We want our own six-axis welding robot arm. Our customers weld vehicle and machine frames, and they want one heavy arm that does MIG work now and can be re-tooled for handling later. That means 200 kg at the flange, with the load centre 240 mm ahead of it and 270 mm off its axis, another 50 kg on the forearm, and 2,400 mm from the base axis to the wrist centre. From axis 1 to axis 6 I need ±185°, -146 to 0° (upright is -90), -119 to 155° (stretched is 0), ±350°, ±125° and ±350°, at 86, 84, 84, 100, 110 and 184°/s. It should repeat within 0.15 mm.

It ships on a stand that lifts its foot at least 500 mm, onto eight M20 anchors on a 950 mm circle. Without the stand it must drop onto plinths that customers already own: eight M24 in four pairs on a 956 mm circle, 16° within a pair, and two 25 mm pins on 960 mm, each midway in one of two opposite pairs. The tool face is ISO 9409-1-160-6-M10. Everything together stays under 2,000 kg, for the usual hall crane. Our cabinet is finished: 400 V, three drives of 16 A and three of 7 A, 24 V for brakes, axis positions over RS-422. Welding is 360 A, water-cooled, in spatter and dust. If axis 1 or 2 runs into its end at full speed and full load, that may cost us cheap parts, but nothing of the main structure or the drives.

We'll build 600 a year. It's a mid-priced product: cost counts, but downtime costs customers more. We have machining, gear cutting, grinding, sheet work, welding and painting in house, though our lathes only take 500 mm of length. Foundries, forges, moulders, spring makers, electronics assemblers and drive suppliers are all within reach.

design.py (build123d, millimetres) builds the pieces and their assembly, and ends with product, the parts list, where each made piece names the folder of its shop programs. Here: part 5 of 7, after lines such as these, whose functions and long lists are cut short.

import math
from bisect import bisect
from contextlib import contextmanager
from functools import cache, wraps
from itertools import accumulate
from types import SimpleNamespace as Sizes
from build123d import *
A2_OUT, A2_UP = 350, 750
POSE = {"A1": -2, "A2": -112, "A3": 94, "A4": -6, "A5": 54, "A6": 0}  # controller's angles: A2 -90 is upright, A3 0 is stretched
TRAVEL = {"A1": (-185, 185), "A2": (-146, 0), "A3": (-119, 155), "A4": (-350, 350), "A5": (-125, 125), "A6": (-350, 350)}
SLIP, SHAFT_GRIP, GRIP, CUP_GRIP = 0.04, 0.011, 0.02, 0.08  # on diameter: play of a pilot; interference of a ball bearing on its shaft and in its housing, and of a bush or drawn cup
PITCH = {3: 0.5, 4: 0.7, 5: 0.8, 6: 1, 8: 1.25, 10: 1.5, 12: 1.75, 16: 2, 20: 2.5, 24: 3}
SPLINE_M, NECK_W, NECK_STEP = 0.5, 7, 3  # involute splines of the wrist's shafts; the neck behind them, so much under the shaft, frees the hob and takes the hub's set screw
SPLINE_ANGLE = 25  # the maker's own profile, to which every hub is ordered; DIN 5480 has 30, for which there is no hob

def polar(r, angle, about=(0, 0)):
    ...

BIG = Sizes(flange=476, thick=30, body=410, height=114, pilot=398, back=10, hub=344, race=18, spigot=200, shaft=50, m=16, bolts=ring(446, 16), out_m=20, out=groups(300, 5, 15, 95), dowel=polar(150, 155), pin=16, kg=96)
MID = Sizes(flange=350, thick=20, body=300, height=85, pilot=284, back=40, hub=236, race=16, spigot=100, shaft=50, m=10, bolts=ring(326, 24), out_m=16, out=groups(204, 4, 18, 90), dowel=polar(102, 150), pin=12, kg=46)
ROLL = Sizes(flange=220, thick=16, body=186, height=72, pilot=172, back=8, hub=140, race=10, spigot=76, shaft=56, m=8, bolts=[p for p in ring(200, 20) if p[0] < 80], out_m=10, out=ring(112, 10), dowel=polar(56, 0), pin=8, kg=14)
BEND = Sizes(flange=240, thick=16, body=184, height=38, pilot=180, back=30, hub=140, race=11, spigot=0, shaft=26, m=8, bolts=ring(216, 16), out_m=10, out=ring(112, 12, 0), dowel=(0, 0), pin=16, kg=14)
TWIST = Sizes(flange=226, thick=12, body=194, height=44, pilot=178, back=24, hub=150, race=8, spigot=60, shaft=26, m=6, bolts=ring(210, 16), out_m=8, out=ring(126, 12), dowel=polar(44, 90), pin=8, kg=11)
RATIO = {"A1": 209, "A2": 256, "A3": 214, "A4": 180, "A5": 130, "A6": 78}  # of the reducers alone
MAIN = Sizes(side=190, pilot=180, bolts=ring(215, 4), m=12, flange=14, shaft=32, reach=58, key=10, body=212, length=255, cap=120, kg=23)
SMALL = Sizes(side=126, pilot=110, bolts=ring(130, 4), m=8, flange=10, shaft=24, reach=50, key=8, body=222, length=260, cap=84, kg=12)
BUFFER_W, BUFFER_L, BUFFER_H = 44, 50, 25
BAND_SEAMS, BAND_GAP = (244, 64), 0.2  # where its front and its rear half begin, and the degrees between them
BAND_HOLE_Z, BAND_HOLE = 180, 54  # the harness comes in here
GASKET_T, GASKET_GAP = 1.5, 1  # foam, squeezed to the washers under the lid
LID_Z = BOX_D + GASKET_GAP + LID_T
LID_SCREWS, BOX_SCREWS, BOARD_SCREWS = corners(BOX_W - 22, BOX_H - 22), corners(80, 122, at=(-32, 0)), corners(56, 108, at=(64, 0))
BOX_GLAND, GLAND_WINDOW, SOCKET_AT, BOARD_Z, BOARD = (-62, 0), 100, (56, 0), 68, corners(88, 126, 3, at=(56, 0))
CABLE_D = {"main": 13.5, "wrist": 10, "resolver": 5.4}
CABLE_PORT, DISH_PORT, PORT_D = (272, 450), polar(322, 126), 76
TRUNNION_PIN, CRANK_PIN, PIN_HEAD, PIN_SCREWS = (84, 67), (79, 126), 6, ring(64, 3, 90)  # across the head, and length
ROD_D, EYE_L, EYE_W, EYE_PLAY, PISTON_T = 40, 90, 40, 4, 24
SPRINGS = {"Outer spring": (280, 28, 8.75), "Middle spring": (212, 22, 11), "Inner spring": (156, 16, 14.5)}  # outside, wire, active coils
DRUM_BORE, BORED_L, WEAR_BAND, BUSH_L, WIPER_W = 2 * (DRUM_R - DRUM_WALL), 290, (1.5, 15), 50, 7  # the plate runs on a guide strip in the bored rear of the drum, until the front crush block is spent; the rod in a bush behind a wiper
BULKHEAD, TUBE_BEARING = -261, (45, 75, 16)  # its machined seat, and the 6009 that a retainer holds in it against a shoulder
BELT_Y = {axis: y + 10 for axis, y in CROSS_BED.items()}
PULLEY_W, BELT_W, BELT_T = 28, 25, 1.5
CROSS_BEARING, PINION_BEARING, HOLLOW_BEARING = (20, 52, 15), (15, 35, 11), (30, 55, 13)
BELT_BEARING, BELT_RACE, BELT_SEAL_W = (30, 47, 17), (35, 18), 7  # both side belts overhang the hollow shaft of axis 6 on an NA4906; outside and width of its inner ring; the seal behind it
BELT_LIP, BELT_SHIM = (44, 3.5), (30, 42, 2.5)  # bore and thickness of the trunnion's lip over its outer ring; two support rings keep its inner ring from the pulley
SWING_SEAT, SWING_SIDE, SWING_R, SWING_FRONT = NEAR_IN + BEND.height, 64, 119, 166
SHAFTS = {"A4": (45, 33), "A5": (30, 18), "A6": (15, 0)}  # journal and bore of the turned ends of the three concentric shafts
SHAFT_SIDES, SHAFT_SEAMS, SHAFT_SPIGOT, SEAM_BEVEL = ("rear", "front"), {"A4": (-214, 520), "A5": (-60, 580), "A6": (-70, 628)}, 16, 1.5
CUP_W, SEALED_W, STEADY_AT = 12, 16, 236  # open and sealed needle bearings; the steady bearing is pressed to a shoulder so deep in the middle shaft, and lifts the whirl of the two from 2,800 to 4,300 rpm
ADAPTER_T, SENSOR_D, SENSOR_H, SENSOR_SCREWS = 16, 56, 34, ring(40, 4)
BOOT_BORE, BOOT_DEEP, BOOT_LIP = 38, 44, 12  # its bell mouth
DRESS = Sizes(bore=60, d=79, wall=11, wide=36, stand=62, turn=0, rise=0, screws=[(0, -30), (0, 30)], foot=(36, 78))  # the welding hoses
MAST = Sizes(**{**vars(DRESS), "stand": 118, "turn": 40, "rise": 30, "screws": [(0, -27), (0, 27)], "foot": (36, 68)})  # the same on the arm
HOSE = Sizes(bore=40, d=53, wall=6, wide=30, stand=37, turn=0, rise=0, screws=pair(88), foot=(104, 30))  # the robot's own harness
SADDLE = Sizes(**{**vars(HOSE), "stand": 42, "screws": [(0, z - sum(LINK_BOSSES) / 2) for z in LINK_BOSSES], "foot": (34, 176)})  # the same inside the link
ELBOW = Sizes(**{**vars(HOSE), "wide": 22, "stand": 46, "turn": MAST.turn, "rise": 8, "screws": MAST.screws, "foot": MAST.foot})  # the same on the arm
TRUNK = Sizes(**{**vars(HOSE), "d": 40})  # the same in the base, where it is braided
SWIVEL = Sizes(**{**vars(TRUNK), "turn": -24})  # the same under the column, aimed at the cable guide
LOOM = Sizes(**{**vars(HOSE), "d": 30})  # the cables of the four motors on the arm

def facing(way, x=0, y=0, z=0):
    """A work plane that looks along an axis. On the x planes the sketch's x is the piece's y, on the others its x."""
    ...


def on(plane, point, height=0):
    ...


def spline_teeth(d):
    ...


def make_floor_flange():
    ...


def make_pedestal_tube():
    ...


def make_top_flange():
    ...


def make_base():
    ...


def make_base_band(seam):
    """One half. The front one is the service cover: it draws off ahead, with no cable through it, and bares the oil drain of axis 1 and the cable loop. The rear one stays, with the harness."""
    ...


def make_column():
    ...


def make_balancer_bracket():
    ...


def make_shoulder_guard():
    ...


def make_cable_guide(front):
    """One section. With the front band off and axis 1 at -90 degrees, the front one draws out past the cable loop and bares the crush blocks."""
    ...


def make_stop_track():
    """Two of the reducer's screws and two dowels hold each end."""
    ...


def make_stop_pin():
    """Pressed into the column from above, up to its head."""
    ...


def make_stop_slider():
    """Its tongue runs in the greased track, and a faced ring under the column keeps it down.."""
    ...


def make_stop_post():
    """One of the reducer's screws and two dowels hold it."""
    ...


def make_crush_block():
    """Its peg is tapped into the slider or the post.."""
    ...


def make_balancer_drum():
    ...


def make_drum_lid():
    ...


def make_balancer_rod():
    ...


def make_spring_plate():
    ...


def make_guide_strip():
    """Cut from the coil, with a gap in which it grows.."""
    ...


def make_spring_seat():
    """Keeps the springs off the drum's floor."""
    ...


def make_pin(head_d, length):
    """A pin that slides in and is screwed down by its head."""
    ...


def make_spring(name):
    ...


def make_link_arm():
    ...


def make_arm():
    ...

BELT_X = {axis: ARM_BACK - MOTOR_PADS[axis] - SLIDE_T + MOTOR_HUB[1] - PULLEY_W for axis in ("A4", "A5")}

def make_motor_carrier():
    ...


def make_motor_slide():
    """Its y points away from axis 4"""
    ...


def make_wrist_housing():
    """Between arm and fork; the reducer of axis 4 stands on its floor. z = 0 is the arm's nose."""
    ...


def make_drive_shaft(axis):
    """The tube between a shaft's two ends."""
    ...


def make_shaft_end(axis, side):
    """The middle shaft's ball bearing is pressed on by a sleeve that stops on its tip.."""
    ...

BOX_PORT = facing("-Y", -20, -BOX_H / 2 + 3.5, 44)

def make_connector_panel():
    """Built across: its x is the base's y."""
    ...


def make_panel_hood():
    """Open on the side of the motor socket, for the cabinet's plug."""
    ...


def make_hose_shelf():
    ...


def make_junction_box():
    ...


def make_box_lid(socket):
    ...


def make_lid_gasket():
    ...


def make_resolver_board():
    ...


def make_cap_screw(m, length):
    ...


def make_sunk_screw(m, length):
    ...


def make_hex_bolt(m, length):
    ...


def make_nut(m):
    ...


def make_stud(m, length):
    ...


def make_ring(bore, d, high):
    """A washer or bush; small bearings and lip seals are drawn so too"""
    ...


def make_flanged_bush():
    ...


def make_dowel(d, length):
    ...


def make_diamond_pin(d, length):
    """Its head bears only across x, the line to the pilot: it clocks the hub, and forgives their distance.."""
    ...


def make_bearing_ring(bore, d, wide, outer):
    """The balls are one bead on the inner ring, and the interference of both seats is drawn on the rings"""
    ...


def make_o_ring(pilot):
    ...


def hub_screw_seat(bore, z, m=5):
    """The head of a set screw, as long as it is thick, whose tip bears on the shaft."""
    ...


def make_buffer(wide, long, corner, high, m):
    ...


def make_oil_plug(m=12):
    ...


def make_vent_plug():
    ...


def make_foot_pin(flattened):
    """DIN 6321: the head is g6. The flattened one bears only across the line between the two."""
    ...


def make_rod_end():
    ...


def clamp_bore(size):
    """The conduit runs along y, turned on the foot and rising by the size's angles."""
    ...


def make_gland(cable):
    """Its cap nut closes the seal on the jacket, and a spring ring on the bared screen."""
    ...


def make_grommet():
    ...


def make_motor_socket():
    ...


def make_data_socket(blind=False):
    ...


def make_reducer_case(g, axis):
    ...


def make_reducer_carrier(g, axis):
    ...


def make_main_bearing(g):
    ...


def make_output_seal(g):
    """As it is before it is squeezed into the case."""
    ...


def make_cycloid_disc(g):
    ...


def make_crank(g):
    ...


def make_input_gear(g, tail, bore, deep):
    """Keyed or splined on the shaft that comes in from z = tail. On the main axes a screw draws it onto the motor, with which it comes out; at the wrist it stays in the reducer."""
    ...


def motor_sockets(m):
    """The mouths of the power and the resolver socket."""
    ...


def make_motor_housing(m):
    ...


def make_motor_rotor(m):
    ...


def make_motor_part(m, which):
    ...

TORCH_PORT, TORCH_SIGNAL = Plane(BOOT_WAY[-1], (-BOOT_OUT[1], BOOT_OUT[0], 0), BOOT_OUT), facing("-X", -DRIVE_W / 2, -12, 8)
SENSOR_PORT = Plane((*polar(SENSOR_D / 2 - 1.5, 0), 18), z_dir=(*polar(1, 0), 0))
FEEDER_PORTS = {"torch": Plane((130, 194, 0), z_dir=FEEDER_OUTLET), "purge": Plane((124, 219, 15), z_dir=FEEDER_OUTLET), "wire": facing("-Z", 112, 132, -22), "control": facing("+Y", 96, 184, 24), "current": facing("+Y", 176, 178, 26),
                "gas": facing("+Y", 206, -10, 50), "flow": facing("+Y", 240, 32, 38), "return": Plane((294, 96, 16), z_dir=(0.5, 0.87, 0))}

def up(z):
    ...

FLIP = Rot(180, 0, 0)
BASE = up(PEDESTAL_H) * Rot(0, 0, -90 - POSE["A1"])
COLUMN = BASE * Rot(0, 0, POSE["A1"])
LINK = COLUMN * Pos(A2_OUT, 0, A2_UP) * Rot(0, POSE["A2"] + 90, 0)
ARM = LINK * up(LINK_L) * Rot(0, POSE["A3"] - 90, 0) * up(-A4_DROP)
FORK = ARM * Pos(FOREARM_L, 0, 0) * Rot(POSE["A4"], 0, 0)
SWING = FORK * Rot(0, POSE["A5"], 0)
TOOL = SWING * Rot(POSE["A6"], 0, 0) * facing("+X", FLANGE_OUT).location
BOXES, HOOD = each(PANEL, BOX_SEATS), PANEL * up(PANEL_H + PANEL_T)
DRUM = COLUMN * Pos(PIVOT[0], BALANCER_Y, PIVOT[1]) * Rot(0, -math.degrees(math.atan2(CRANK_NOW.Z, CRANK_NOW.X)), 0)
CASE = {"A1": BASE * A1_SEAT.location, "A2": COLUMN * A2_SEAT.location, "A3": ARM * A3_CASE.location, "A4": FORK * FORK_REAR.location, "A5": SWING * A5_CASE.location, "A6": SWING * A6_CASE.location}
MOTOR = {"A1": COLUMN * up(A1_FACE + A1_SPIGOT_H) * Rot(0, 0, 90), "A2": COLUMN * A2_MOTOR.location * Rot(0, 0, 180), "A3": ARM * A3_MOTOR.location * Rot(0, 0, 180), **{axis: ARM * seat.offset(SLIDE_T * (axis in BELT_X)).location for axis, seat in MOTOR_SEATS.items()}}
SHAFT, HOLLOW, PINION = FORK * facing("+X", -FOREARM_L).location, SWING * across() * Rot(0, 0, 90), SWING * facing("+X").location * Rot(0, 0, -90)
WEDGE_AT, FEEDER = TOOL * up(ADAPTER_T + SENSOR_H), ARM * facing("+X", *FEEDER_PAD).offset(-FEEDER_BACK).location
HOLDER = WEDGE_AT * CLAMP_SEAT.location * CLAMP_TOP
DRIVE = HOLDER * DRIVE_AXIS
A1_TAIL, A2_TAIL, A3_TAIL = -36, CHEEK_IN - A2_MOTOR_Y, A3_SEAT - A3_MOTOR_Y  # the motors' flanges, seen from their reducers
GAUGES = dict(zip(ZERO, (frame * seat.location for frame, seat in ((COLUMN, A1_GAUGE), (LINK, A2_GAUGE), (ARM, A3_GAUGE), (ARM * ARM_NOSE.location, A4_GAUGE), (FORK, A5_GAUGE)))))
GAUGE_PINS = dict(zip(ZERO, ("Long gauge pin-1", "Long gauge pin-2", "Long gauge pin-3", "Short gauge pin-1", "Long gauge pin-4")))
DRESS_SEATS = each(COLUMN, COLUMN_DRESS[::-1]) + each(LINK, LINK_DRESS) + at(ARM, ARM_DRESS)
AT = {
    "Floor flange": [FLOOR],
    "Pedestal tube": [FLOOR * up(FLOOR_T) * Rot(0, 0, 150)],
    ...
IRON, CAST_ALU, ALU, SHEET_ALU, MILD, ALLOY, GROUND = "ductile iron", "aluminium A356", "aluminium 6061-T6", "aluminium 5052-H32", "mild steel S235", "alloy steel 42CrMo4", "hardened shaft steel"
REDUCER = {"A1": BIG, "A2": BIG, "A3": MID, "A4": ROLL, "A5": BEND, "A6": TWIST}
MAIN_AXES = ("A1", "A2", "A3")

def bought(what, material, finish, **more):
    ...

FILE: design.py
def reducer(axis, share, finish="steel", **more):
    bore = f" and its input splined to order ({SPLINE_M} x {spline_teeth(SHAFTS['A4' if axis == 'A4' else 'A6'][0])}, {SPLINE_ANGLE} degree flanks)" * (axis in SHAFTS)
    what = f"cycloidal reducer {REDUCER[axis].flange} with main bearings{bore}, {RATIO[axis]}:1, for {axis}"
    return bought(what, "rubber NBR" if "rubber" in finish else ALLOY, finish, grams=round(REDUCER[axis].kg * 1000 * share), **more)


def motor(axis, share, finish, **more):
    size, what = (MAIN, "4.9 kW, 26 N m at standstill (peak 78), 16 A") if axis in MAIN_AXES else (SMALL, "2.3 kW, 11 N m at standstill (peak 33), 7 A")
    return bought(f"AC servo motor 400 V, {what}, 3000 rpm (3600 at most), with 24 V brake and resolver, for {axis}", "steel", finish, grams=round(size.kg * 1000 * share), **more)


def emc_gland(cables):
    return bought(f"EMC cable gland M20 x 1.5, IP68, for screened cables of {cables}", "brass C360", "nickel", grams=35, threads=[male(20, 8, fine=1.5)])


def male(m, length, plane=Plane.XY, fine=None):
    return {"male": True, "d": m, "pitch": fine or PITCH[m], "from": list(plane.origin), "to": list(plane.offset(-length).origin)}


def female(m, depth, plane, points=((0, 0),), fine=None):
    return [{**male(m, depth, on(plane, p), fine), "male": False} for p in points]


def hub_thread(bore, z, m=5):
    return female(m, m, hub_screw_seat(bore, z, m))


def spot(frame, *point):
    return [round(v, 3) for v in (frame * Pos(*point)).position]


def way(frame, x=0, y=0, z=0):
    return [round(v, 7) for v in (frame * Pos(x, y, z)).position - frame.position]


def copies(*names):
    """All copies of each piece; a name with its number stands for itself."""
    return [copy for name in names for copy in ([f"{name}-{k + 1}" for k in range(len(AT[name]))] if name in AT else [name])]


def place_of(copy):
    name, _, number = copy.rpartition("-")
    return AT[name][int(number) - 1]


def put(names, travel, side=None, **more):
    """One step: from the given side, or else along the piece's own z (a negative travel: from below)."""
    names = copies(*names) if isinstance(names, list) else copies(names)
    return {"put": names, "from": side or way(place_of(names[0]), z=math.copysign(1, travel)), "travel": abs(travel), **more}


def past_link(screw):
    """A screw of reducer 2 comes in from the front or the rear, between link and flange, and then into its hole."""
    return {"put": [screw], "path": [way(COLUMN, y=-60), way(COLUMN, math.copysign(220, (COLUMN.inverse() * place_of(screw)).position.X - A2_OUT))]}


def singly(name, travel):
    return [put(copy, travel) for copy in copies(name)]


def group(name, side, travel, *steps):
    return [{"group": name, "steps": list(steps)}, {"put": ["@" + name], "from": side, "travel": travel}]


def unit(axis, *parts):
    return [f"{axis} {part}" for part in parts if f"{axis} {part}" in AT]


def put_reducer(axis, travel, *more):
    return group(f"{axis} reducer", way(CASE[axis], z=math.copysign(1, travel)), abs(travel),
                 put(unit(axis, "reducer case", "reducer carrier", "main bearing", "output seal", "cycloid disc", "crank", *["input gear"] * (axis not in MAIN_AXES)), 10), put(f"{axis} pilot seal", -160), *more)


def motor_unit(axis):
    return unit(axis, "motor", "stator", "brake", "resolver", "rotor")


def put_motor(axis, travel):
    """A main motor goes in, and comes out, with its input gear."""
    return group(f"{axis} motor", way(MOTOR[axis], z=1), travel, put(motor_unit(axis), 10), put(f"{axis} input gear", 60), put(f"{axis} draw screw", 150))


def welded_shaft(axis):
    return [put(f"{axis} drive shaft", 10), put(f"{axis} rear spline", -SHAFT_SPIGOT - 10), put(f"{axis} front spline", SHAFT_SPIGOT + 10)]


def hub(copy, travel, sunken=False):
    """A pulley, gear or collar slides on, and its set screw is tightened. To a sunken one the screw is lowered beside it."""
    name, _, number = copy.partition("-")
    screw = f"{name} screw-{number or 1}"
    beside = {"put": [screw], "path": [way(place_of(screw), z=32), way(place_of(copies(copy)[0]), z=travel)]}
    return [put(copy, travel), beside if sunken else put(screw, 20 if "pulley" in name else 7)]


def bearing(name, number):
    return [f"{name} outer-{number}", f"{name} inner-{number}"]


def clamps(kind, *numbers):
    return [step for n in numbers for step in (put(f"{kind} clamp-{n}", 50), put(copies(f"{kind} clamp screw")[2 * n - 2:2 * n], 40))]


def bevel_shaft(n, name, *seals):
    """A shaft with its two bearings and the seal between them goes into its bore, and the retainer over it."""
    shaft, retainer = copies("Long bevel shaft", "Short bevel shaft", "Pinion shaft")[n - 1], copies("Cross retainer", "Retainer")[n - 1]
    kind, first = ("Cross bearing", 2 * n - 1) if seals else ("Pinion bearing", 1)
    return [*group(name, way(place_of(shaft), z=1), 130, put(shaft, 10), put(bearing(kind, first), -40), *(put(seal, 70) for seal in seals), put(bearing(kind, first + 1), 70)),
            put(retainer, 90), put([f"Retainer screw-{2 * n - 1}", f"Retainer screw-{2 * n}"], 90)]


def put_band(half):
    return put(("Front band", "Rear band")[half], 500, way(BASE, *polar(1, BAND_SEAMS[half] + 90)))


def put_gauge(axis):
    n, place = axis[1], GAUGES[axis]
    return group(f"{axis} gauge", way(place, z=1), 60, put(f"Gauge cartridge-{n}", 10), put(f"Gauge spring-{n}", 30), put(GAUGE_PINS[axis], 80), put(f"Gauge clip-{n}", 10, way(place, x=-1)))


def hinge(name, on_body, moves, frame, axis):
    joint = {"name": name, "type": "hinge", "on": on_body, "moves": moves, "at": spot(frame, 0, 0, 0), "axis": way(frame, *axis)}
    return {**joint, "range": [end - POSE[name] for end in TRAVEL[name]]} if name in TRAVEL else joint


def drive_to(angles, seconds, **more):
    return {"move": {axis: angle - POSE[axis] for axis, angle in zip(POSE, angles)}, "seconds": seconds, **more}


def pressed(part, *others):
    return [[copy, part, "press"] for copy in copies(*others)]


OIL_PLUG = bought("magnetic taper plug DIN 906 M12 x 1.5", "steel", "zinc steel", grams=7, threads=[male(12, 10, fine=1.5)])
HARD_DOWEL = bought("hardened dowel pin ISO 8734 A, 16 x 40", "steel", "steel", grams=62)
UNDER_LUGS = [f"A2 case screw-{k}" for k in (4, 6, 7, 10)]  # they are stuck through the flange before the link's lugs and the rear post bar the way
X, Y, Z = (1, 0, 0), (0, 1, 0), (0, 0, 1)
ABOVE, LEFT, RIGHT, AHEAD, BEHIND = [0, 0, 1], way(COLUMN, y=1), way(COLUMN, y=-1), way(ARM, x=1), way(ARM, x=-1)

# Screws are 10.9, tightened with medium thread-locker, which also seals them. Flange sealant closes the machined joints of the oil and belt rooms and the boxes' backs.
ORDER = [
    put("Floor flange", 100), put("Pedestal tube", 100), put("Top flange", 100),
    put("Anchor", 120), *singly("Anchor washer", 100), *singly("Anchor nut", 100), put("Foot stud", 60), put(["Foot pin", "Flattened foot pin"], 60),
    put("Base", 200), put("Foot washer", 80), put("Foot nut", 80), put("Oil plug-3", 30), *clamps("Trunk", 1),
    *put_reducer("A1", 200), put("A1 case screw", 150), put("Oil plug-4", 30), put("Track dowel", 120), put("Stop track", 100), put("Stop track screw", 150),
    *group("stop slider", ABOVE, 100, put("Stop slider", 10), *singly("A1 buffer", 20)), put("Cable guide", 200), put("Front guide", 200), *singly("Cable guide screw", 30),
    put_band(1), put("Band grommet", 20), *singly("Band screw", 30)[4:],
    put("Connector panel", 40), put("Panel screw", 40), put("Earth screw", 40), put("Earth nut-1", 30), *singly("Earth washer", 30), put("Earth nut-2", 30),
    *[step for k, glands in enumerate((["Resolver gland"], ["Main motor gland", "Wrist motor gland"]))
      for step in (*group(f"box {k + 1}", way(BOXES[k], z=1), 60, put(f"Junction box-{k + 1}", 10), put(glands, 30)), put(copies("Box screw")[4 * k:4 * k + 4], 110))],
    put("Data socket", 14), put("Blind plug-1", 14), put("Resolver board", 60), put("Board screw", 60),
    *singly("Lid gasket", 30), *singly("Lid washer", 30),
    *group("column", ABOVE, 300, put("Column", 10), put("A1 dowel", 60), put(copies("Oil plug")[:2], 170), put("A2 input seal", 170), put("Stop pin", 90), *clamps("Swivel", 1), *clamps("Trunk", 2), *clamps("Hose", 1), *put_gauge("A1")),
    put("A1 hub screw", 90),
    *group("link", RIGHT, 120, put("Link arm", 10), put("A2 dowel", 40, LEFT), *put_reducer("A2", -60, put(UNDER_LUGS, 60), put("Post dowel", 30), put("Stop post", 30), put("Stop post screw", 150)),
           put("A2 hub screw", 160), *put_gauge("A2"), put("A3 dowel", 40, LEFT),
           {"put": ["Hose saddle-1"], "path": [way(LINK, y=48), way(LINK, z=-860)]}, put("Saddle screw", 40)),
    # The link hangs on the hoist and has no motor yet: it is swung to bare each screw of its reducer for the torque wrench.
    *(past_link(screw) for screw in copies("A2 case screw") if screw not in UNDER_LUGS), *singly("A2 buffer", 20),
    *put_motor("A1", 120), put("A1 motor screw", 50),
    *put_motor("A2", 260), put("A2 motor screw", 280),
    put("Shoulder guard", 60, way(CASE["A2"], *polar(1, 39))), *singly("Guard screw", 40),
    *group("arm", LEFT, 120, put("Arm", 10), put("A3 input seal", 90), *put_reducer("A3", 220), put("A3 case screw", 110), *singly("A3 buffer", 30), *put_gauge("A3")),
    put("A3 hub screw", 200), *put_motor("A3", 260), put("A3 motor screw", 280),
    # The springs go in under a press. The link is pinned upright, with the rod drawn out onto a split spacer; here it stands as drawn
    *group("balancer", way(DRUM, x=-1), 200, put("Balancer drum", 10), *singly("Trunnion bush", 40), put("Rod bush", 70), put("Rod wiper", 20), put("Spring seat", 700), put("Seat screw", 60), *(put(spring, -700) for spring in SPRINGS),
           *group("rod", way(DRUM, x=-1), 900, put("Balancer rod", 10), put("Spring plate", -30), put("Rod bolt", 80), put("Guide strip", 30, in_place="wound")), put("Rod end", 60, way(DRUM, x=1)), put("Drum lid", 30), put("Drum screw", 40)),
    put("Trunnion pin-1", 90), put("Bracket pin", 60), put("Balancer bracket", 60, RIGHT), put("Bracket bolt", 100), put("Trunnion pin-2", 90), put("Crank pin", 240), *singly("Pin screw", 20),
    *group("wrist housing", AHEAD, 60, put("Wrist housing", 10), *put_gauge("A4"), put("A4 dowel", 80), put("A4 input seal", 80)), put("Housing screw", 170),
    *put_reducer("A4", -100), put("A4 hub screw", 120),
    *group("A4 shaft", BEHIND, 950, *welded_shaft("A4"), put(bearing("Tube bearing", 1), -60), put("Tube retainer", 60), put("Tube seal", 20), *hub("A4 shaft pulley", -40), put("Large needle bearing", -20)),
    put(["Retainer screw-7", "Retainer screw-8"], 60),
    *group("wrist", AHEAD, 1080,
           put("Fork", 10), put("Nose bearing", -210), *bevel_shaft(2, "A6 cross shaft", "Cross shaft seal-2"),
           {"put": ["Bevel gear-2"], "path": [way(FORK, y=-21), way(FORK, x=-200)]}, put("Bevel gear screw-2", 150),
           *group("A6 shaft", BEHIND, 220, *welded_shaft("A6"), put("Thrust bearing-1", 190), *hub("Shaft collar-1", 190), *hub("Bevel gear-4", 110)),
           put("Bevel gear-1", 130, BEHIND), *bevel_shaft(1, "A5 cross shaft", "Cross shaft seal-1"), put("Bevel gear screw-1", 80),  # this gear is held from behind while its shaft enters it
           *group("A5 shaft", BEHIND, 1100, *welded_shaft("A5"), put("Steady bearing", -STEADY_AT - 10), put("Rear needle bearing", -25), put("Inner shaft seal-1", 20), put("Front needle bearing", 20), put(bearing("Hollow shaft bearing", 1), 50),
                  *hub("Hollow bevel gear-1", 30), *hub("Tube collar", -1000), put("Bearing plate", 1100)),
           put("Plate screw", 60), put("End cap", 30), *singly("A5 buffer", 20), *put_gauge("A5"),
           *group("swing", way(FORK, x=1), 260, put("Swing housing", 10), *bevel_shaft(3, "pinion shaft"),
                  {"put": ["Bevel gear-3"], "path": [way(SWING, x=-22), way(SWING, y=-130)]}, put("Bevel gear screw-3", 70),
                  *put_reducer("A6", 80), put("A6 case screw", 60), put("A6 dowel", 30), put("Tool flange", 30), put("A6 hub screw", 50), *put_reducer("A5", 60), put("A5 case screw", 60), put("A5 vent plug", 10)),
           put("A5 dowel", 80), put("A5 hub screw", 80), put("Wrist cap", 30), put("Cap screw", 30),
           *group("trunnion", way(FORK, y=1), 220, put("Trunnion", 10), put(bearing("Trunnion bearing", 1), -70), put("Belt bearing outer", -60), put("Hollow shaft seal", -50),
                  *group("hollow shaft", way(HOLLOW, z=-1), 130, put("Hollow bevel shaft", 10), put(bearing("Hollow shaft bearing", 2), -40), put("Belt bearing inner", 60)),
                  put("Inner shaft seal-2", -10), *hub("Hollow bevel gear-2", 30), put("Small needle bearing", 20),
                  put("A5 input shaft", 220), put("Thrust bearing-2", -100), *hub("Shaft collar-2", -100)),
           put("Trunnion screw", 90), *singly("Support ring", 70), *hub("Hollow pulley", 70, sunken=True), put("Thrust bearing-3", 40), *hub("A5 input pulley", 30),
           *hub("Cross pulley-2", 50, sunken=True), put("A6 belt", 50, in_place="wound"), *hub("Cross pulley-1", 40), put("A5 belt", 40, in_place="wound"),
           put("Roller spacer", 50), *[step for k, axis in ((2, "A6"), (1, "A5")) for step in (put([f"Roller stud-{k}", f"Roller sleeve-{k}"], 60), put(f"{axis} roller screw", 80))],
           put("Belt cover", 50, way(FORK, y=1)), put("Cover screw", 50), *singly("Wrist oil plug", 20)),
    *singly("A4 case screw", 36), *singly("A4 oil plug", 20),
    put("Motor belt-1", -60, in_place="wound"), *hub("A5 shaft pulley", -60), put("Motor belt-2", -60, in_place="wound"), *hub("A6 coupling", -50),
    put("Carrier pin", -30), put("Motor carrier", 120, BEHIND), put("Carrier screw", 130),
    *[step for k, axis in enumerate(BELT_X) for step in (*group(f"{axis} motor", BEHIND, 120, put(motor_unit(axis), 10), put(f"Motor slide-{k + 1}", -60), put(f"{axis} motor screw", 300),
                                                                put(f"Motor pulley-{k + 1}", -60), put(f"Pulley washer-{k + 1}", 20), put(f"Motor pulley screw-{k + 1}", 30)),
                                                         put(copies("Slide screw")[4 * k:4 * k + 4], 300), put(f"Blind plug-{k + 2}", 20))],
    put(motor_unit("A6"), 120), put("A6 motor screw", 300),
    *clamps("Elbow", 1), *clamps("Loom", 1),
    put("Data lid", 40), *group("power lid", way(BOXES[1], z=1), 40, put("Power lid", 10), put("Motor socket", 40), put("Socket screw", 40)), *singly("Lid screw", 30),
    # The column's tail is turned aside to tighten the hood's screws.
    put("Panel hood", 300, way(BASE, x=-1)), put("Hose shelf", 300, way(BASE, x=-1)), *({"put": [screw], "path": [way(BASE, z=20), way(BASE, x=-300)]} for screw in (*copies("Hood screw"), *copies("Shelf screw")[::-1])),
    *clamps("Dress", 1, 2, 3), *clamps("Guide", 1),
    put("Tall clamp", 60), *({"put": [screw], "path": [way(ARM, z=22), way(ARM, *side)]} for screw, side in zip(copies("Tall clamp screw"), ((0, -150), (150, -10, 60)))),
    put("Feeder bracket", 60, LEFT), put("Feeder bracket screw", 40), put(["Wire feeder", "Feed motor", "Feed encoder", "Gas fitting", "Water fitting"], 60), put("Feeder screw", 40),
    put("Hose stay", 40), put("Stay screw", 40), put("Hose ring", 40), put("Hose ring screw", 30),
    put("Tool pin", 30), *group("adapter", way(TOOL, z=1), 40, put("Torch adapter", 10), put("Collision mount", 20), put("Mount screw", 40)), put("Adapter screw", 60),
    put("Torch wedge", 30), put("Wedge screw", 50), put("Torch clamp", 30, way(TOOL, z=1)), put("Torch clamp screw", 60), put("Torch holder", 30, way(HOLDER, z=1)), put("Holder screw", 80),
    put(["Torch drive", "Torch boot", "Torch neck"], 120, way(HOLDER, x=1)), put("Drive screw", 30),
    put_band(0), *singly("Band screw", 30)[:4],
]

# ---------------------------------------------------------------- wiring
# The control cabinet and the welding source stand apart and are left out; the cabinet's two-channel stop circuit cuts the drives and lets the brakes close.
# Rails:  400 V three-phase from the cabinet's six drives, at the motor socket: 16 A (34 peak) to each of A1 to A3, 7 A (14 peak) to each of A4 to A6
#         24 V from the cabinet's brake outputs, at the motor socket: 1 A to each brake
#         24 V, 0.5 A fused, at the data socket for the resolver board, which makes 12 V for the excitation and 3.3 V for its logic
#         360 A welding current, and 42 V 4 A for the wire drives, from the welding source
# Axis   motor and brake                    resolver and winding sensor
# A1-A3  6 x 4 from the motor socket        4 x 2 x 0.14 to J2, J3, J4 of the resolver board
# A4-A6  6 x 1.5 from the motor socket      4 x 2 x 0.14 to J5, J6, J7
# Each motor cable has a module of its own in the socket: contacts of 40 A for A1 to A3, of 16 A for A4 to A6.
# Every screen ends all round in the shell of its motor plug and in its own EMC gland. The boxes stand metal to metal on the panel, and a lead bonds the motor socket to it.
# The board reports by RS-422 through J1 and the data socket. The cabinet's 16 mm2 earth lead goes between the washers of the earth stud.
# The breakaway mount's switch reaches the stop circuit through the torch, its hosepack and the feeder's control cable.
DATA_PINS = ("+24V", "GND", "TX+", "TX-", "RX+", "RX-")
COLOURS = ("white", "brown", "green", "yellow", "grey", "pink", "blue", "red")


def resolver_pins(axis):
    return "REF+", "REF-", f"SIN_{axis}_P", f"SIN_{axis}_N", f"COS_{axis}_P", f"COS_{axis}_N", f"TEMP_{axis}", "GND"


def end(copy, by, frame, **more):
    return {"on": copy, "by": by, "at": spot(frame, 0, 0, 0), "out": way(frame, z=1), **more}


def at_feeder(port, by):
    return end({"gas": "Gas fitting-1", "flow": "Water fitting-1", "return": "Water fitting-1"}.get(port, "Wire feeder-1"), by, FEEDER * FEEDER_PORTS[port].location)


def clamp(copy, size):
    return {"by": copy, "at": spot(place_of(copy), 0, 0, size.stand), "along": way(place_of(copy), *clamp_bore(size).z_dir)}


def breakout(frame, point, heading):
    return {"at": spot(frame, *point), "along": way(frame, *heading)}


def led(frame, *points):
    return [spot(frame, *p) for p in points]


def motor_plugs(axis):
    mouths = motor_sockets(MAIN if axis in MAIN_AXES else SMALL)
    exits = ({"exit": way(ARM, z=-1)} if axis == "A3" else {}, {}) if axis in MAIN_AXES else ({"exit": AHEAD}, {"exit": way(ARM, x=0.6, z=0.8)})
    return {f"{axis} {name}": end(f"{axis} motor-1", by, MOTOR[axis] * mouth.location, **more) for name, by, mouth, more in zip(("power", "resolver"), ("M23 6", "M17 8"), mouths, exits)}


def motor_cores(axis):
    """Net, colour and amps, in the order of the motor plug's pins."""
    amps = 16 if axis in MAIN_AXES else 7
    return [(f"{axis} {net}", *core) for net, *core in (("U", "black", amps), ("V", "brown", amps), ("PE", "green-yellow", 0), ("BRAKE+", "red", 1), ("BRAKE-", "blue", 1), ("W", "grey", amps))]


CORE_MM2 = {axis: 4 if axis in MAIN_AXES else 1.5 for axis in POSE}


def motor_cables(axis):
    return [{"kind": f"6x{CORE_MM2[axis]} screened robot cable", "d": CABLE_D["main" if axis in MAIN_AXES else "wrist"], "from": f"{axis} jacket", "to": f"{axis} power",
             "cores": [[net, str(n), str(n), *core] for n, (net, *core) in enumerate(motor_cores(axis), 1)]},
            {"kind": "4x2x0.14 twisted-pair screened robot cable", "d": CABLE_D["resolver"], "from": f"{axis} board", "to": f"{axis} resolver",
             "cores": [[net, str(n), str(n), colour, 0.05] for n, (net, colour) in enumerate(zip(resolver_pins(axis), COLOURS), 1)]}]


def socket_tails(axis):
    """Inside the box the cores run on without their jackets, in a loop that lets the lid come off."""
    return [[net, f"{axis} module.{n}", f"{axis} jacket.{n}", f"{CORE_MM2[axis]} mm2 {colour} flex 600 V", amps] for n, (net, colour, amps) in enumerate(motor_cores(axis), 1)]


def in_conduit(size, *via):
    return {"via": list(via), "cover": f"conduit {size.bore}"}


def in_braid(*via):
    return {"via": list(via), "cover": "braid"}


TAILS = {"A1": ("shoulder", 235, 290), "A2": ("shoulder", 410, 405), "A3": ("loom", 335, 350), "A4": ("loom", 370, 420), "A5": ("loom", 480, 505), "A6": ("loom", 460, 510)}  # from where, to the power and the resolver plug
DRIP_LOOPS = {"A3 power": led(ARM, (-206, 140, 0), (-182, 190, -65), (-155, 240, -20)), "A3 resolver": led(ARM, (-210, 142, 20), (-215, 205, -35), (-205, 275, 15))}
TRUNK_LOOP, TRUNK_BEND = 2050, 365  # a U that rolls round the base's trough, and the angle at which its bend now stands
TRUNK_WAY = [*((*polar(350, a), 62) for a in range(255, TRUNK_BEND - 15, 30)), (*polar(335, TRUNK_BEND), 168), *((*polar(290, a), 273) for a in range(TRUNK_BEND - 20, 195, -35))]
# so that the arm can fold right back
ELBOW_LOOP, ELBOW_WAY = 1135, [(0, -285, 880), (60, -350, 970), (210, -400, 975), (350, -390, 970), (370, -280, 1040)]
DRESS_LOOP, DRESS_WAY = 1740, [(0, -432, 540), (0, -440, 876), (-8, -490, 1000), (135, -560, 1040), (340, -570, 1000), (450, -490, 980), (400, -320, 1080)]
MODULES = {axis: 17 * (2.5 - k) for k, axis in enumerate(("A2", "A3", "A1", "A6", "A4", "A5"))}  # along the motor socket
# Lengths inside and outside the power box, and likewise the data box
BOX_TAILS = {"A1": (145, 142, 115, 145), "A2": (180, 145, 130, 145), "A3": (210, 149, 150, 150), "A4": (210, 145, 150, 150), "A5": (180, 140, 130, 150), "A6": (160, 145, 115, 150)}
DATA_GLANDS, POWER_GLANDS = (dict(zip(POSE, copies(*names))) for names in (["Resolver gland"], ["Main motor gland", "Wrist motor gland"]))

ROBOT_HARNESS = {
    "name": "Robot", "after": "Loom clamp screw-1",
    "ends": {**{f"{axis} module": end("Power lid-1", "heavy-duty 6", BOXES[1] * Pos(SOCKET_AT[0], y, LID_Z - 14) * FLIP, drawn="Motor socket-1", amps=40 if axis in MAIN_AXES else 16, fitted_in_place=True, keyed="numbered sleeves") for axis, y in MODULES.items()},
             **{f"{axis} jacket": {"by": "strip", **breakout(place_of(gland), (0, 0, -10), (0, 0, -1))} for axis, gland in POWER_GLANDS.items()},
             **{f"{axis} board": {"board": "Resolver board-1", "ref": f"J{k + 2}", "fitted_in_place": True, "keyed": "numbered sleeves"} for k, axis in enumerate(POSE)},
             **{name: {**plug, "keyed": "length and numbered sleeves"} for axis in POSE for name, plug in motor_plugs(axis).items()}},
    "holds": {**{f"trunk {n}": clamp(f"Trunk clamp-{n}", TRUNK) for n in (1, 2)}, "swivel": clamp("Swivel clamp-1", SWIVEL), "neck": clamp("Hose clamp-1", HOSE),
              "saddle": clamp("Hose saddle-1", SADDLE), "elbow": clamp("Elbow clamp-1", ELBOW), "loom": clamp("Loom clamp-1", LOOM),
              **{gland: {"by": gland, **breakout(place_of(gland), (0, 0, 12), Z)} for gland in (*DATA_GLANDS.values(), *POWER_GLANDS.values())},
              **{name: breakout(BASE, (-548, y, 140), (0, -y, 0)) for name, y in (("data", -125), ("power", 125))},
              "inlet": breakout(BASE, (-446, 0, BAND_HOLE_Z), X), "shoulder": breakout(COLUMN, (105, 262, 410), X)},
    "runs": [*[[f"{axis} module", cores, f"{axis} jacket", 22, POWER_GLANDS[axis], power, "power"] for axis, (cores, power, _, _) in BOX_TAILS.items()],
             *[[f"{axis} board", board, DATA_GLANDS[axis], data, "data"] for axis, (_, _, board, data) in BOX_TAILS.items()],
             *[in_braid(side, 180, "inlet") for side in ("power", "data")],
             in_braid("inlet", 360, *led(BASE, (-345, -60, 160), (-315, -160, 95)), "trunk 1",
                      TRUNK_LOOP, *led(BASE, *TRUNK_WAY), "swivel",
                      525, *led(COLUMN, (*DISH_PORT, 322)), "trunk 2", 77, "shoulder"),
             in_conduit(HOSE, "shoulder", 455, *led(COLUMN, (246, 215, 443), (CABLE_PORT[0], 60, CABLE_PORT[1])), "neck", 990, *led(COLUMN, (285, -200, 470), (300, -265, 510), (310, -290, 590), (330, -280, 700)), "saddle",
                        ELBOW_LOOP, *led(LINK, *ELBOW_WAY), "elbow"),
             in_braid("elbow", 740, *led(ARM, (205, -60, 172), (155, 35, 200), (95, 120, 218), (0, 150, 235), (-90, 137, 240), (-190, 137, 190)), "loom"),
             *[[hold, length, *DRIP_LOOPS.get(f"{axis} {name}", []), f"{axis} {name}"] for axis, (hold, *lengths) in TAILS.items() for name, length in zip(("power", "resolver"), lengths)]],
    "cables": [cable for axis in POSE for cable in motor_cables(axis)],
    "wires": [wire for axis in POSE for wire in socket_tails(axis)],
}
DATA_LEAD = {
    "name": "Data", "after": "Board screw-1",
    "ends": {"board": {"board": "Resolver board-1", "ref": "J1"}, "socket": end("Data socket-1", "solder", BOXES[0] * BOX_PORT.offset(-9).location * FLIP, pitch=2, row=way(BOXES[0], x=1))},
    "runs": [{"via": ["board", 125, *led(BOXES[0], (30, -46, 82), (-8, -36, 70)), "socket"], "cover": "twisted"}],
    "wires": [[net, f"board.{n}", f"socket.{n}", f"AWG26 {colour}", 0.5 if n < 3 else 0.03] for n, (net, colour) in enumerate(zip(DATA_PINS, COLOURS), 1)],
}
BOND_LEAD = {
    "name": "Bond", "after": "Box screw-8",
    "ends": {"socket": end("Motor socket-1", "ferrule", BOXES[1] * Pos(SOCKET_AT[0], 40, LID_Z - 14) * FLIP),
             "panel": end("Box screw-7", "ring M6", BOXES[1] * facing("-Y", *BOX_SCREWS[2], 8).location, row=way(BOXES[1], z=1))},
    "runs": [["socket", 190, *led(BOXES[1], (56, 20, 30), (40, -20, 16), (12, 10, 12)), "panel"]],
    "wires": [["PE", "socket.1", "panel.1", "4 mm2 green-yellow flex"]],
}
WELDING_LINES = {"current": ("water-cooled flex welding cable", 20, "mould", 285, {"amps": 360}), "control": ("screened robot cable", 12, "M23 12", 170, {"amps": 4}),
                 "gas": ("black PU hose 12x8", 12, "fitting", 445, {}), "flow": ("red PU hose 14x10", 14, "fitting", 440, {}), "return": ("black PU hose 14x10", 14, "fitting", 470, {})}
# The welding lines go on to the source, and the wire liner to its drum; both are drawn to an open end
DRESS_PACK = {
    "name": "Welding",
    "ends": {"source": {"by": "open", "body": "column", "at": spot(DRESS_SEATS[0], 0, 100, DRESS.stand), "out": way(DRESS_SEATS[0], y=-1)},
             **{line: at_feeder(line, by) for line, (_, _, by, _, _) in WELDING_LINES.items()}},
    "holds": {**{f"clamp {n}": clamp(f"Dress clamp-{n}", DRESS) for n in range(1, 4)}, "arm clamp": clamp("Tall clamp-1", MAST), "fan": breakout(ARM, (228, 70, 296), Y)},
    "runs": [in_conduit(DRESS, "source", 100, "clamp 1", 625, *led(COLUMN, (290, 335, 402), (425, 200, 402)), "clamp 2", 898, *led(COLUMN, (400, -230, 404), (390, -355, 460), (370, -430, 565), (340, -455, 725)), "clamp 3",
                        DRESS_LOOP, *led(LINK, *DRESS_WAY), "arm clamp"),
             {"via": ["arm clamp", 255, "fan"], "cover": "sleeve"}, *[["fan", length, line] for line, (_, _, _, length, _) in WELDING_LINES.items()]],
    "cables": [{"kind": kind, "d": d, "from": "source", "to": line, **more} for line, (kind, d, _, _, more) in WELDING_LINES.items()],
}
# The hosepack is sold with the torch. It slides in a ring beside the forearm; the loop behind the ring, pays out what axes 4 and 6 wind up.
TORCH_LOOP = 2700
TORCH_WAY = [(0, 170, 290), (-220, 130, 400), (-280, 170, 600), (-130, 270, 720), (80, 370, 660), (270, 440, 490), (392, 442, 345), (510, 405, 115), (640, 370, -45), (810, 315, -160), (1010, 225, -195)]
PURGE_LOOP, PURGE_AT = 2700, -35  # its length, and its place beside the hosepack in the bell
PURGE_WAY = [(20, 180, 310), (-190, 170, 420), (-270, 270, 580), (-130, 400, 670), (80, 470, 620), (270, 470, 480), (392, 448, 340), (520, 410, 130), (660, 380, -40), (830, 335, -170), (1030, 240, -215)]
TORCH_LINES = [{"kind": "black PU hose 10x7, with the copper rope for the welding current in its return water", "d": 10, "amps": 360},
               *[{"kind": f"black PU hose 10x7 for {line}", "d": 10} for line in ("the neck's water", "the nozzle's water", "gas")], {"kind": "black PU hose 10x4 round the liner", "d": 10},
               {"kind": "black screened torsion robot cable", "d": 6, "amps": 2}, {"kind": "black screened torsion robot cable", "d": 6, "amps": 0.1}]  # the drive's motor, and its signals
TORCH_HOSE = {
    "name": "Torch",
    "ends": {"feeder": at_feeder("torch", "mould"), "torch": end("Torch boot-1", "lead", DRIVE * on(TORCH_PORT, polar(-3.5, PURGE_AT), -BOOT_DEEP).location)},
    "runs": [{"via": ["feeder", TORCH_LOOP, *led(ARM, *TORCH_WAY), "torch"], "cover": "sleeve"}],
    "cables": [{**line, "from": "feeder", "to": "torch"} for line in TORCH_LINES],
}
PURGE_LINE = {  # a burst of gas from the feeder's second valve blows spatter out of the nozzle
    "name": "Purge",
    "ends": {"feeder": at_feeder("purge", "fitting"), "torch": end("Torch boot-1", "lead", DRIVE * on(TORCH_PORT, polar(15, PURGE_AT), -BOOT_DEEP).location)},
    "runs": [["feeder", PURGE_LOOP, *led(ARM, *PURGE_WAY), "torch"]],
    "cables": [{"kind": "black PU hose 6x4", "d": 6, "from": "feeder", "to": "torch"}],
}
SWITCH_LEAD = {
    "name": "Breakaway",
    "ends": {"mount": end("Collision mount-1", "lead", TOOL * up(ADAPTER_T) * SENSOR_PORT.location), "drive": end("Torch drive-1", "M8 3", DRIVE * TORCH_SIGNAL.location)},
    "runs": [["mount", 145, "drive"]],
    "cables": [{"kind": "black robot cable", "d": 4, "from": "mount", "to": "drive", "amps": 0.1}],
}
WIRE_LINER = {
    "name": "Wire liner",
    "ends": {"feeder": at_feeder("wire", "fitting"), "drum": {"by": "open", "body": "arm", "at": spot(ARM, -560, 280, -330), "out": way(ARM, 0.76, -0.25, 0.6)}},
    "runs": [["feeder", 1020, *led(ARM, (60, 224, 175), (-180, 224, 185), (-337, 224, 19), (-400, 228, -156)), "drum"]],
    "cables": [{"kind": "black PU hose 24x18", "d": 24, "from": "feeder", "to": "drum"}],
}
HARNESSES = [ROBOT_HARNESS, DATA_LEAD, BOND_LEAD, DRESS_PACK, TORCH_HOSE, PURGE_LINE, SWITCH_LEAD, WIRE_LINER]

if __name__ == "__main__":
    assembly = Compound(children=[
        *[place * make_floor_flange() for place in AT["Floor flange"]],  # Floor flange
        *[place * make_pedestal_tube() for place in AT["Pedestal tube"]],  # Pedestal tube
        *[place * make_top_flange() for place in AT["Top flange"]],  # Top flange
        *[place * make_stud(20, 80) for place in AT["Anchor"]],  # Anchor
        *[place * make_ring(21, 37, 3) for place in AT["Anchor washer"]],  # Anchor washer
        *[place * make_nut(20) for place in AT["Anchor nut"]],  # Anchor nut
        *[place * make_stud(24, 100) for place in AT["Foot stud"]],  # Foot stud
        *[place * make_foot_pin(False) for place in AT["Foot pin"]],  # Foot pin
        *[place * make_foot_pin(True) for place in AT["Flattened foot pin"]],  # Flattened foot pin
        *[place * make_base() for place in AT["Base"]],  # Base
        *[place * make_ring(25, 44, 4) for place in AT["Foot washer"]],  # Foot washer
        *[place * make_nut(24) for place in AT["Foot nut"]],  # Foot nut
        *[place * make_base_band(BAND_SEAMS[0]) for place in AT["Front band"]],  # Front band
        *[place * make_base_band(BAND_SEAMS[1]) for place in AT["Rear band"]],  # Rear band
        *[place * make_grommet() for place in AT["Band grommet"]],  # Band grommet
        *[place * make_cap_screw(5, 12) for place in AT["Band screw"]],  # Band screw
        *[place * make_connector_panel() for place in AT["Connector panel"]],  # Connector panel
        *[place * make_cap_screw(10, 20) for place in AT["Panel screw"]],  # Panel screw
        *[place * make_cap_screw(8, 30) for place in AT["Earth screw"]],  # Earth screw
        *[place * make_ring(8.4, 16, 1.6) for place in AT["Earth washer"]],  # Earth washer
        *[place * make_nut(8) for place in AT["Earth nut"]],  # Earth nut
        *[place * make_junction_box() for place in AT["Junction box"]],  # Junction box
        *[place * make_cap_screw(6, 16) for place in AT["Box screw"]],  # Box screw
        *[place * make_gland("resolver") for place in AT["Resolver gland"]],  # Resolver gland
        *[place * make_gland("main") for place in AT["Main motor gland"]],  # Main motor gland
        *[place * make_gland("wrist") for place in AT["Wrist motor gland"]],  # Wrist motor gland
        *[place * make_resolver_board() for place in AT["Resolver board"]],  # Resolver board
        *[place * make_cap_screw(3, 8) for place in AT["Board screw"]],  # Board screw
        *[place * make_lid_gasket() for place in AT["Lid gasket"]],  # Lid gasket
        *[place * make_ring(5.3, 10, GASKET_GAP) for place in AT["Lid washer"]],  # Lid washer
        *[place * make_box_lid(False) for place in AT["Data lid"]],  # Data lid
        *[place * make_box_lid(True) for place in AT["Power lid"]],  # Power lid
        *[place * make_cap_screw(5, 12) for place in AT["Lid screw"]],  # Lid screw
        *[place * make_motor_socket() for place in AT["Motor socket"]],  # Motor socket
        *[place * make_cap_screw(4, 10) for place in AT["Socket screw"]],  # Socket screw
        *[place * make_data_socket() for place in AT["Data socket"]],  # Data socket
        *[place * make_data_socket(True) for place in AT["Blind plug"]],  # Blind plug
        *[place * make_panel_hood() for place in AT["Panel hood"]],  # Panel hood
        *[place * make_hose_shelf() for place in AT["Hose shelf"]],  # Hose shelf
        *[place * make_cap_screw(6, 10) for place in AT["Hood screw"]],  # Hood screw
        *[place * make_cap_screw(6, 16) for place in AT["Shelf screw"]],  # Shelf screw
        *[place * make_reducer_case(BIG, "A1") for place in AT["A1 reducer case"]],  # A1 reducer case
        *[place * make_reducer_carrier(BIG, "A1") for place in AT["A1 reducer carrier"]],  # A1 reducer carrier
        *[place * make_main_bearing(BIG) for place in AT["A1 main bearing"]],  # A1 main bearing
        *[place * make_output_seal(BIG) for place in AT["A1 output seal"]],  # A1 output seal
        *[place * make_cycloid_disc(BIG) for place in AT["A1 cycloid disc"]],  # A1 cycloid disc
        *[place * make_crank(BIG) for place in AT["A1 crank"]],  # A1 crank
        *[place * make_input_gear(BIG, A1_TAIL + 8, MAIN.shaft, 50) for place in AT["A1 input gear"]],  # A1 input gear
        *[place * make_o_ring(BIG.pilot) for place in AT["A1 pilot seal"]],  # A1 pilot seal
        *[place * make_cap_screw(16, 55) for place in AT["A1 case screw"]],  # A1 case screw
        *[place * make_cap_screw(20, 65) for place in AT["A1 hub screw"]],  # A1 hub screw
        *[place * make_diamond_pin(16, 32) for place in AT["A1 dowel"]],  # A1 dowel
        *[place * make_motor_housing(MAIN) for place in AT["A1 motor"]],  # A1 motor
        *[place * make_motor_part(MAIN, "stator") for place in AT["A1 stator"]],  # A1 stator
        *[place * make_motor_part(MAIN, "brake") for place in AT["A1 brake"]],  # A1 brake
        *[place * make_motor_part(MAIN, "resolver") for place in AT["A1 resolver"]],  # A1 resolver
        *[place * make_motor_rotor(MAIN) for place in AT["A1 rotor"]],  # A1 rotor
        *[place * make_cap_screw(12, 45) for place in AT["A1 draw screw"]],  # A1 draw screw
        *[place * make_cap_screw(12, 35) for place in AT["A1 motor screw"]],  # A1 motor screw
        *[place * make_reducer_case(BIG, "A2") for place in AT["A2 reducer case"]],  # A2 reducer case
        *[place * make_reducer_carrier(BIG, "A2") for place in AT["A2 reducer carrier"]],  # A2 reducer carrier
        *[place * make_main_bearing(BIG) for place in AT["A2 main bearing"]],  # A2 main bearing
        *[place * make_output_seal(BIG) for place in AT["A2 output seal"]],  # A2 output seal
        *[place * make_cycloid_disc(BIG) for place in AT["A2 cycloid disc"]],  # A2 cycloid disc
        *[place * make_crank(BIG) for place in AT["A2 crank"]],  # A2 crank
        *[place * make_input_gear(BIG, A2_TAIL + 8, MAIN.shaft, 50) for place in AT["A2 input gear"]],  # A2 input gear
        *[place * make_o_ring(BIG.pilot) for place in AT["A2 pilot seal"]],  # A2 pilot seal
        *[place * make_cap_screw(16, 55) for place in AT["A2 case screw"]],  # A2 case screw
        *[place * make_cap_screw(20, 120) for place in AT["A2 hub screw"]],  # A2 hub screw
        *[place * make_diamond_pin(16, 32) for place in AT["A2 dowel"]],  # A2 dowel
        *[place * make_motor_housing(MAIN) for place in AT["A2 motor"]],  # A2 motor
        *[place * make_motor_part(MAIN, "stator") for place in AT["A2 stator"]],  # A2 stator
        *[place * make_motor_part(MAIN, "brake") for place in AT["A2 brake"]],  # A2 brake
        *[place * make_motor_part(MAIN, "resolver") for place in AT["A2 resolver"]],  # A2 resolver
        *[place * make_motor_rotor(MAIN) for place in AT["A2 rotor"]],  # A2 rotor
        *[place * make_cap_screw(12, 45) for place in AT["A2 draw screw"]],  # A2 draw screw
        *[place * make_cap_screw(12, 30) for place in AT["A2 motor screw"]],  # A2 motor screw
        *[place * make_reducer_case(MID, "A3") for place in AT["A3 reducer case"]],  # A3 reducer case
        *[place * make_reducer_carrier(MID, "A3") for place in AT["A3 reducer carrier"]],  # A3 reducer carrier
        *[place * make_main_bearing(MID) for place in AT["A3 main bearing"]],  # A3 main bearing
        *[place * make_output_seal(MID) for place in AT["A3 output seal"]],  # A3 output seal
        *[place * make_cycloid_disc(MID) for place in AT["A3 cycloid disc"]],  # A3 cycloid disc
        *[place * make_crank(MID) for place in AT["A3 crank"]],  # A3 crank
        *[place * make_input_gear(MID, A3_TAIL + 8, MAIN.shaft, 50) for place in AT["A3 input gear"]],  # A3 input gear
        *[place * make_o_ring(MID.pilot) for place in AT["A3 pilot seal"]],  # A3 pilot seal
        *[place * make_cap_screw(10, 40) for place in AT["A3 case screw"]],  # A3 case screw
        *[place * make_cap_screw(16, 60) for place in AT["A3 hub screw"]],  # A3 hub screw
        *[place * make_diamond_pin(12, 24) for place in AT["A3 dowel"]],  # A3 dowel
        *[place * make_motor_housing(MAIN) for place in AT["A3 motor"]],  # A3 motor
        *[place * make_motor_part(MAIN, "stator") for place in AT["A3 stator"]],  # A3 stator
        *[place * make_motor_part(MAIN, "brake") for place in AT["A3 brake"]],  # A3 brake
        *[place * make_motor_part(MAIN, "resolver") for place in AT["A3 resolver"]],  # A3 resolver
        *[place * make_motor_rotor(MAIN) for place in AT["A3 rotor"]],  # A3 rotor
        *[place * make_cap_screw(12, 45) for place in AT["A3 draw screw"]],  # A3 draw screw
        *[place * make_cap_screw(12, 35) for place in AT["A3 motor screw"]],  # A3 motor screw
        *[place * make_reducer_case(ROLL, "A4") for place in AT["A4 reducer case"]],  # A4 reducer case
        *[place * make_reducer_carrier(ROLL, "A4") for place in AT["A4 reducer carrier"]],  # A4 reducer carrier
        *[place * make_main_bearing(ROLL) for place in AT["A4 main bearing"]],  # A4 main bearing
        *[place * make_output_seal(ROLL) for place in AT["A4 output seal"]],  # A4 output seal
        *[place * make_input_gear(ROLL, 18, SHAFTS["A4"][0], 40) for place in AT["A4 input gear"]],  # A4 input gear
        *[place * make_o_ring(ROLL.pilot) for place in AT["A4 pilot seal"]],  # A4 pilot seal
        *[place * make_cap_screw(8, 35) for place in AT["A4 case screw"]],  # A4 case screw
        *[place * make_cap_screw(10, 80) for place in AT["A4 hub screw"]],  # A4 hub screw
        *[place * make_diamond_pin(8, 20) for place in AT["A4 dowel"]],  # A4 dowel
        *[place * make_motor_housing(SMALL) for place in AT["A4 motor"]],  # A4 motor
        *[place * make_motor_part(SMALL, "stator") for place in AT["A4 stator"]],  # A4 stator
        *[place * make_motor_part(SMALL, "brake") for place in AT["A4 brake"]],  # A4 brake
        *[place * make_motor_part(SMALL, "resolver") for place in AT["A4 resolver"]],  # A4 resolver
        *[place * make_motor_rotor(SMALL) for place in AT["A4 rotor"]],  # A4 rotor
        *[place * make_cap_screw(8, 20) for place in AT["A4 motor screw"]],  # A4 motor screw
        *[place * make_reducer_case(BEND, "A5") for place in AT["A5 reducer case"]],  # A5 reducer case
        *[place * make_reducer_carrier(BEND, "A5") for place in AT["A5 reducer carrier"]],  # A5 reducer carrier
        *[place * make_main_bearing(BEND) for place in AT["A5 main bearing"]],  # A5 main bearing
        *[place * make_output_seal(BEND) for place in AT["A5 output seal"]],  # A5 output seal
        *[place * make_input_gear(BEND, -28, 15, 27) for place in AT["A5 input gear"]],  # A5 input gear
        *[place * make_o_ring(BEND.pilot) for place in AT["A5 pilot seal"]],  # A5 pilot seal
        *[place * make_cap_screw(8, 40) for place in AT["A5 case screw"]],  # A5 case screw
        *[place * make_vent_plug() for place in AT["A5 vent plug"]],  # A5 vent plug
        *[place * make_cap_screw(10, 45) for place in AT["A5 hub screw"]],  # A5 hub screw
        *[place * make_dowel(16, 50) for place in AT["A5 dowel"]],  # A5 dowel
        *[place * make_motor_housing(SMALL) for place in AT["A5 motor"]],  # A5 motor
        *[place * make_motor_part(SMALL, "stator") for place in AT["A5 stator"]],  # A5 stator
        *[place * make_motor_part(SMALL, "brake") for place in AT["A5 brake"]],  # A5 brake
        *[place * make_motor_part(SMALL, "resolver") for place in AT["A5 resolver"]],  # A5 resolver
        *[place * make_motor_rotor(SMALL) for place in AT["A5 rotor"]],  # A5 rotor
        *[place * make_cap_screw(8, 20) for place in AT["A5 motor screw"]],  # A5 motor screw
        *[place * make_reducer_case(TWIST, "A6") for place in AT["A6 reducer case"]],  # A6 reducer case
        *[place * make_reducer_carrier(TWIST, "A6") for place in AT["A6 reducer carrier"]],  # A6 reducer carrier
        *[place * make_main_bearing(TWIST) for place in AT["A6 main bearing"]],  # A6 main bearing
        *[place * make_output_seal(TWIST) for place in AT["A6 output seal"]],  # A6 output seal
        *[place * make_input_gear(TWIST, BELT_Y["A6"] + 2 - SWING_FRONT, 15, PULLEY_W) for place in AT["A6 input gear"]],  # A6 input gear
        *[place * make_o_ring(TWIST.pilot) for place in AT["A6 pilot seal"]],  # A6 pilot seal
        *[place * make_cap_screw(6, 25) for place in AT["A6 case screw"]],  # A6 case screw
        *[place * make_cap_screw(8, 25) for place in AT["A6 hub screw"]],  # A6 hub screw
        *[place * make_diamond_pin(8, 20) for place in AT["A6 dowel"]],  # A6 dowel
        *[place * make_motor_housing(SMALL) for place in AT["A6 motor"]],  # A6 motor
        *[place * make_motor_part(SMALL, "stator") for place in AT["A6 stator"]],  # A6 stator
        *[place * make_motor_part(SMALL, "brake") for place in AT["A6 brake"]],  # A6 brake
        *[place * make_motor_part(SMALL, "resolver") for place in AT["A6 resolver"]],  # A6 resolver
        *[place * make_motor_rotor(SMALL) for place in AT["A6 rotor"]],  # A6 rotor
        *[place * make_cap_screw(8, 25) for place in AT["A6 motor screw"]],  # A6 motor screw
        *[place * make_cable_guide(False) for place in AT["Cable guide"]],  # Cable guide
        *[place * make_cable_guide(True) for place in AT["Front guide"]],  # Front guide
        *[place * make_sunk_screw(6, 12) for place in AT["Cable guide screw"]],  # Cable guide screw
        *[place * make_stop_track() for place in AT["Stop track"]],  # Stop track
        *[place * make_cap_screw(16, 90) for place in AT["Stop track screw"]],  # Stop track screw
        *[place * make_dowel(16, 40) for place in AT["Track dowel"]],  # Track dowel
        *[place * make_stop_slider() for place in AT["Stop slider"]],  # Stop slider
        *[place * make_crush_block() for place in AT["A1 buffer"]],  # A1 buffer
        *[place * make_stop_pin() for place in AT["Stop pin"]],  # Stop pin
        *[place * make_stop_post() for place in AT["Stop post"]],  # Stop post
        *[place * make_cap_screw(16, 90) for place in AT["Stop post screw"]],  # Stop post screw
        *[place * make_dowel(16, 40) for place in AT["Post dowel"]],  # Post dowel
        *[place * make_crush_block() for place in AT["A2 buffer"]],  # A2 buffer
        *[place * make_column() for place in AT["Column"]],  # Column
        *[place * make_oil_plug() for place in AT["Oil plug"]],  # Oil plug
        *[place * make_ring(BIG.shaft, 72, 8) for place in AT["A2 input seal"]],  # A2 input seal
        *[place * make_shoulder_guard() for place in AT["Shoulder guard"]],  # Shoulder guard
        *[place * make_sunk_screw(6, 30) for place in AT["Guard screw"]],  # Guard screw
        *[place * make_balancer_bracket() for place in AT["Balancer bracket"]],  # Balancer bracket
        *[place * make_dowel(16, 50) for place in AT["Bracket pin"]],  # Bracket pin
        *[place * make_hex_bolt(24, 75) for place in AT["Bracket bolt"]],  # Bracket bolt
        *[place * make_pin(*TRUNNION_PIN) for place in AT["Trunnion pin"]],  # Trunnion pin
        *[place * make_balancer_drum() for place in AT["Balancer drum"]],  # Balancer drum
        *[place * make_flanged_bush() for place in AT["Trunnion bush"]],  # Trunnion bush
        *[place * make_ring(ROD_D + 2 * SLIP, ROD_D + 10 + CUP_GRIP, BUSH_L) for place in AT["Rod bush"]],  # Rod bush
        *[place * make_ring(ROD_D, ROD_D + 10, WIPER_W) for place in AT["Rod wiper"]],  # Rod wiper
        *[place * make_drum_lid() for place in AT["Drum lid"]],  # Drum lid
        *[place * make_cap_screw(8, 30) for place in AT["Drum screw"]],  # Drum screw
        *[place * make_spring("Outer spring") for place in AT["Outer spring"]],  # Outer spring
        *[place * make_spring("Middle spring") for place in AT["Middle spring"]],  # Middle spring
        *[place * make_spring("Inner spring") for place in AT["Inner spring"]],  # Inner spring
        *[place * make_balancer_rod() for place in AT["Balancer rod"]],  # Balancer rod
        *[place * make_spring_plate() for place in AT["Spring plate"]],  # Spring plate
        *[place * make_guide_strip() for place in AT["Guide strip"]],  # Guide strip
        *[place * make_spring_seat() for place in AT["Spring seat"]],  # Spring seat
        *[place * make_cap_screw(6, 30) for place in AT["Seat screw"]],  # Seat screw
        *[place * make_hex_bolt(24, 60) for place in AT["Rod bolt"]],  # Rod bolt
        *[place * make_rod_end() for place in AT["Rod end"]],  # Rod end
        *[place * make_link_arm() for place in AT["Link arm"]],  # Link arm
        *[place * make_pin(*CRANK_PIN) for place in AT["Crank pin"]],  # Crank pin
        *[place * make_sunk_screw(5, 12) for place in AT["Pin screw"]],  # Pin screw
        *[place * make_arm() for place in AT["Arm"]],  # Arm
        *[place * make_ring(MID.shaft, 72, 8) for place in AT["A3 input seal"]],  # A3 input seal
        *[place * make_buffer(BUFFER_W, BUFFER_L, 6, BUFFER_H, 8) for place in AT["A3 buffer"]],  # A3 buffer
        *[place * make_motor_carrier() for place in AT["Motor carrier"]],  # Motor carrier
        *[place * make_dowel(8, 20) for place in AT["Carrier pin"]],  # Carrier pin
        *[place * make_cap_screw(8, 25) for place in AT["Carrier screw"]],  # Carrier screw
        *[place * make_motor_slide() for place in AT["Motor slide"]],  # Motor slide
        *[place * make_cap_screw(8, 25) for place in AT["Slide screw"]],  # Slide screw
        *[place * make_wrist_housing() for place in AT["Wrist housing"]],  # Wrist housing
        *[place * make_cap_screw(10, 80) for place in AT["Housing screw"]],  # Housing screw
        *[place * make_drive_shaft("A4") for place in AT["A4 drive shaft"]],  # A4 drive shaft
        *[place * make_shaft_end("A4", "rear") for place in AT["A4 rear spline"]],  # A4 rear spline
        *[place * make_shaft_end("A4", "front") for place in AT["A4 front spline"]],  # A4 front spline
        *[place * make_drive_shaft("A5") for place in AT["A5 drive shaft"]],  # A5 drive shaft
        *[place * make_shaft_end("A5", "rear") for place in AT["A5 rear spline"]],  # A5 rear spline
        *[place * make_shaft_end("A5", "front") for place in AT["A5 front spline"]],  # A5 front spline
        *[place * make_drive_shaft("A6") for place in AT["A6 drive shaft"]],  # A6 drive shaft
        *[place * make_shaft_end("A6", "rear") for place in AT["A6 rear spline"]],  # A6 rear spline
        *[place * make_shaft_end("A6", "front") for place in AT["A6 front spline"]],  # A6 front spline
        *[place * make_bearing_ring(*TUBE_BEARING, True) for place in AT["Tube bearing outer"]],  # Tube bearing outer
        *[place * make_bearing_ring(*TUBE_BEARING, False) for place in AT["Tube bearing inner"]],  # Tube bearing inner
        *[place * make_bearing_ring(*HOLLOW_BEARING, True) for place in AT["Hollow shaft bearing outer"]],  # Hollow shaft bearing outer
        *[place * make_bearing_ring(*HOLLOW_BEARING, False) for place in AT["Hollow shaft bearing inner"]],  # Hollow shaft bearing inner
        *[place * make_ring(BELT_RACE[0] + SLIP, BELT_BEARING[1] + GRIP, BELT_BEARING[2]) for place in AT["Belt bearing outer"]],  # Belt bearing outer
        *[place * make_ring(BELT_BEARING[0] - SHAFT_GRIP, *BELT_RACE) for place in AT["Belt bearing inner"]],  # Belt bearing inner
        *[place * make_ring(BELT_SHIM[0] + SLIP, *BELT_SHIM[1:]) for place in AT["Support ring"]],  # Support ring
        *[place * make_bearing_ring(*PINION_BEARING, True) for place in AT["Pinion bearing outer"]],  # Pinion bearing outer
        *[place * make_bearing_ring(*PINION_BEARING, False) for place in AT["Pinion bearing inner"]],  # Pinion bearing inner
        *[place * make_bearing_ring(*CROSS_BEARING, True) for place in AT["Cross bearing outer"]],  # Cross bearing outer
        *[place * make_bearing_ring(*CROSS_BEARING, False) for place in AT["Cross bearing inner"]],  # Cross bearing inner
        *[place * make_ring(30 + SLIP, 37 + CUP_GRIP, SEALED_W) for place in AT["Large needle bearing"]],  # Large needle bearing
        *[place * make_ring(15 + SLIP, 21 + CUP_GRIP, SEALED_W) for place in AT["Small needle bearing"]],  # Small needle bearing
        *[place * make_ring(15 + SLIP, 23 + GRIP, SEALED_W + 3) for place in AT["Rear needle bearing"]],  # Rear needle bearing
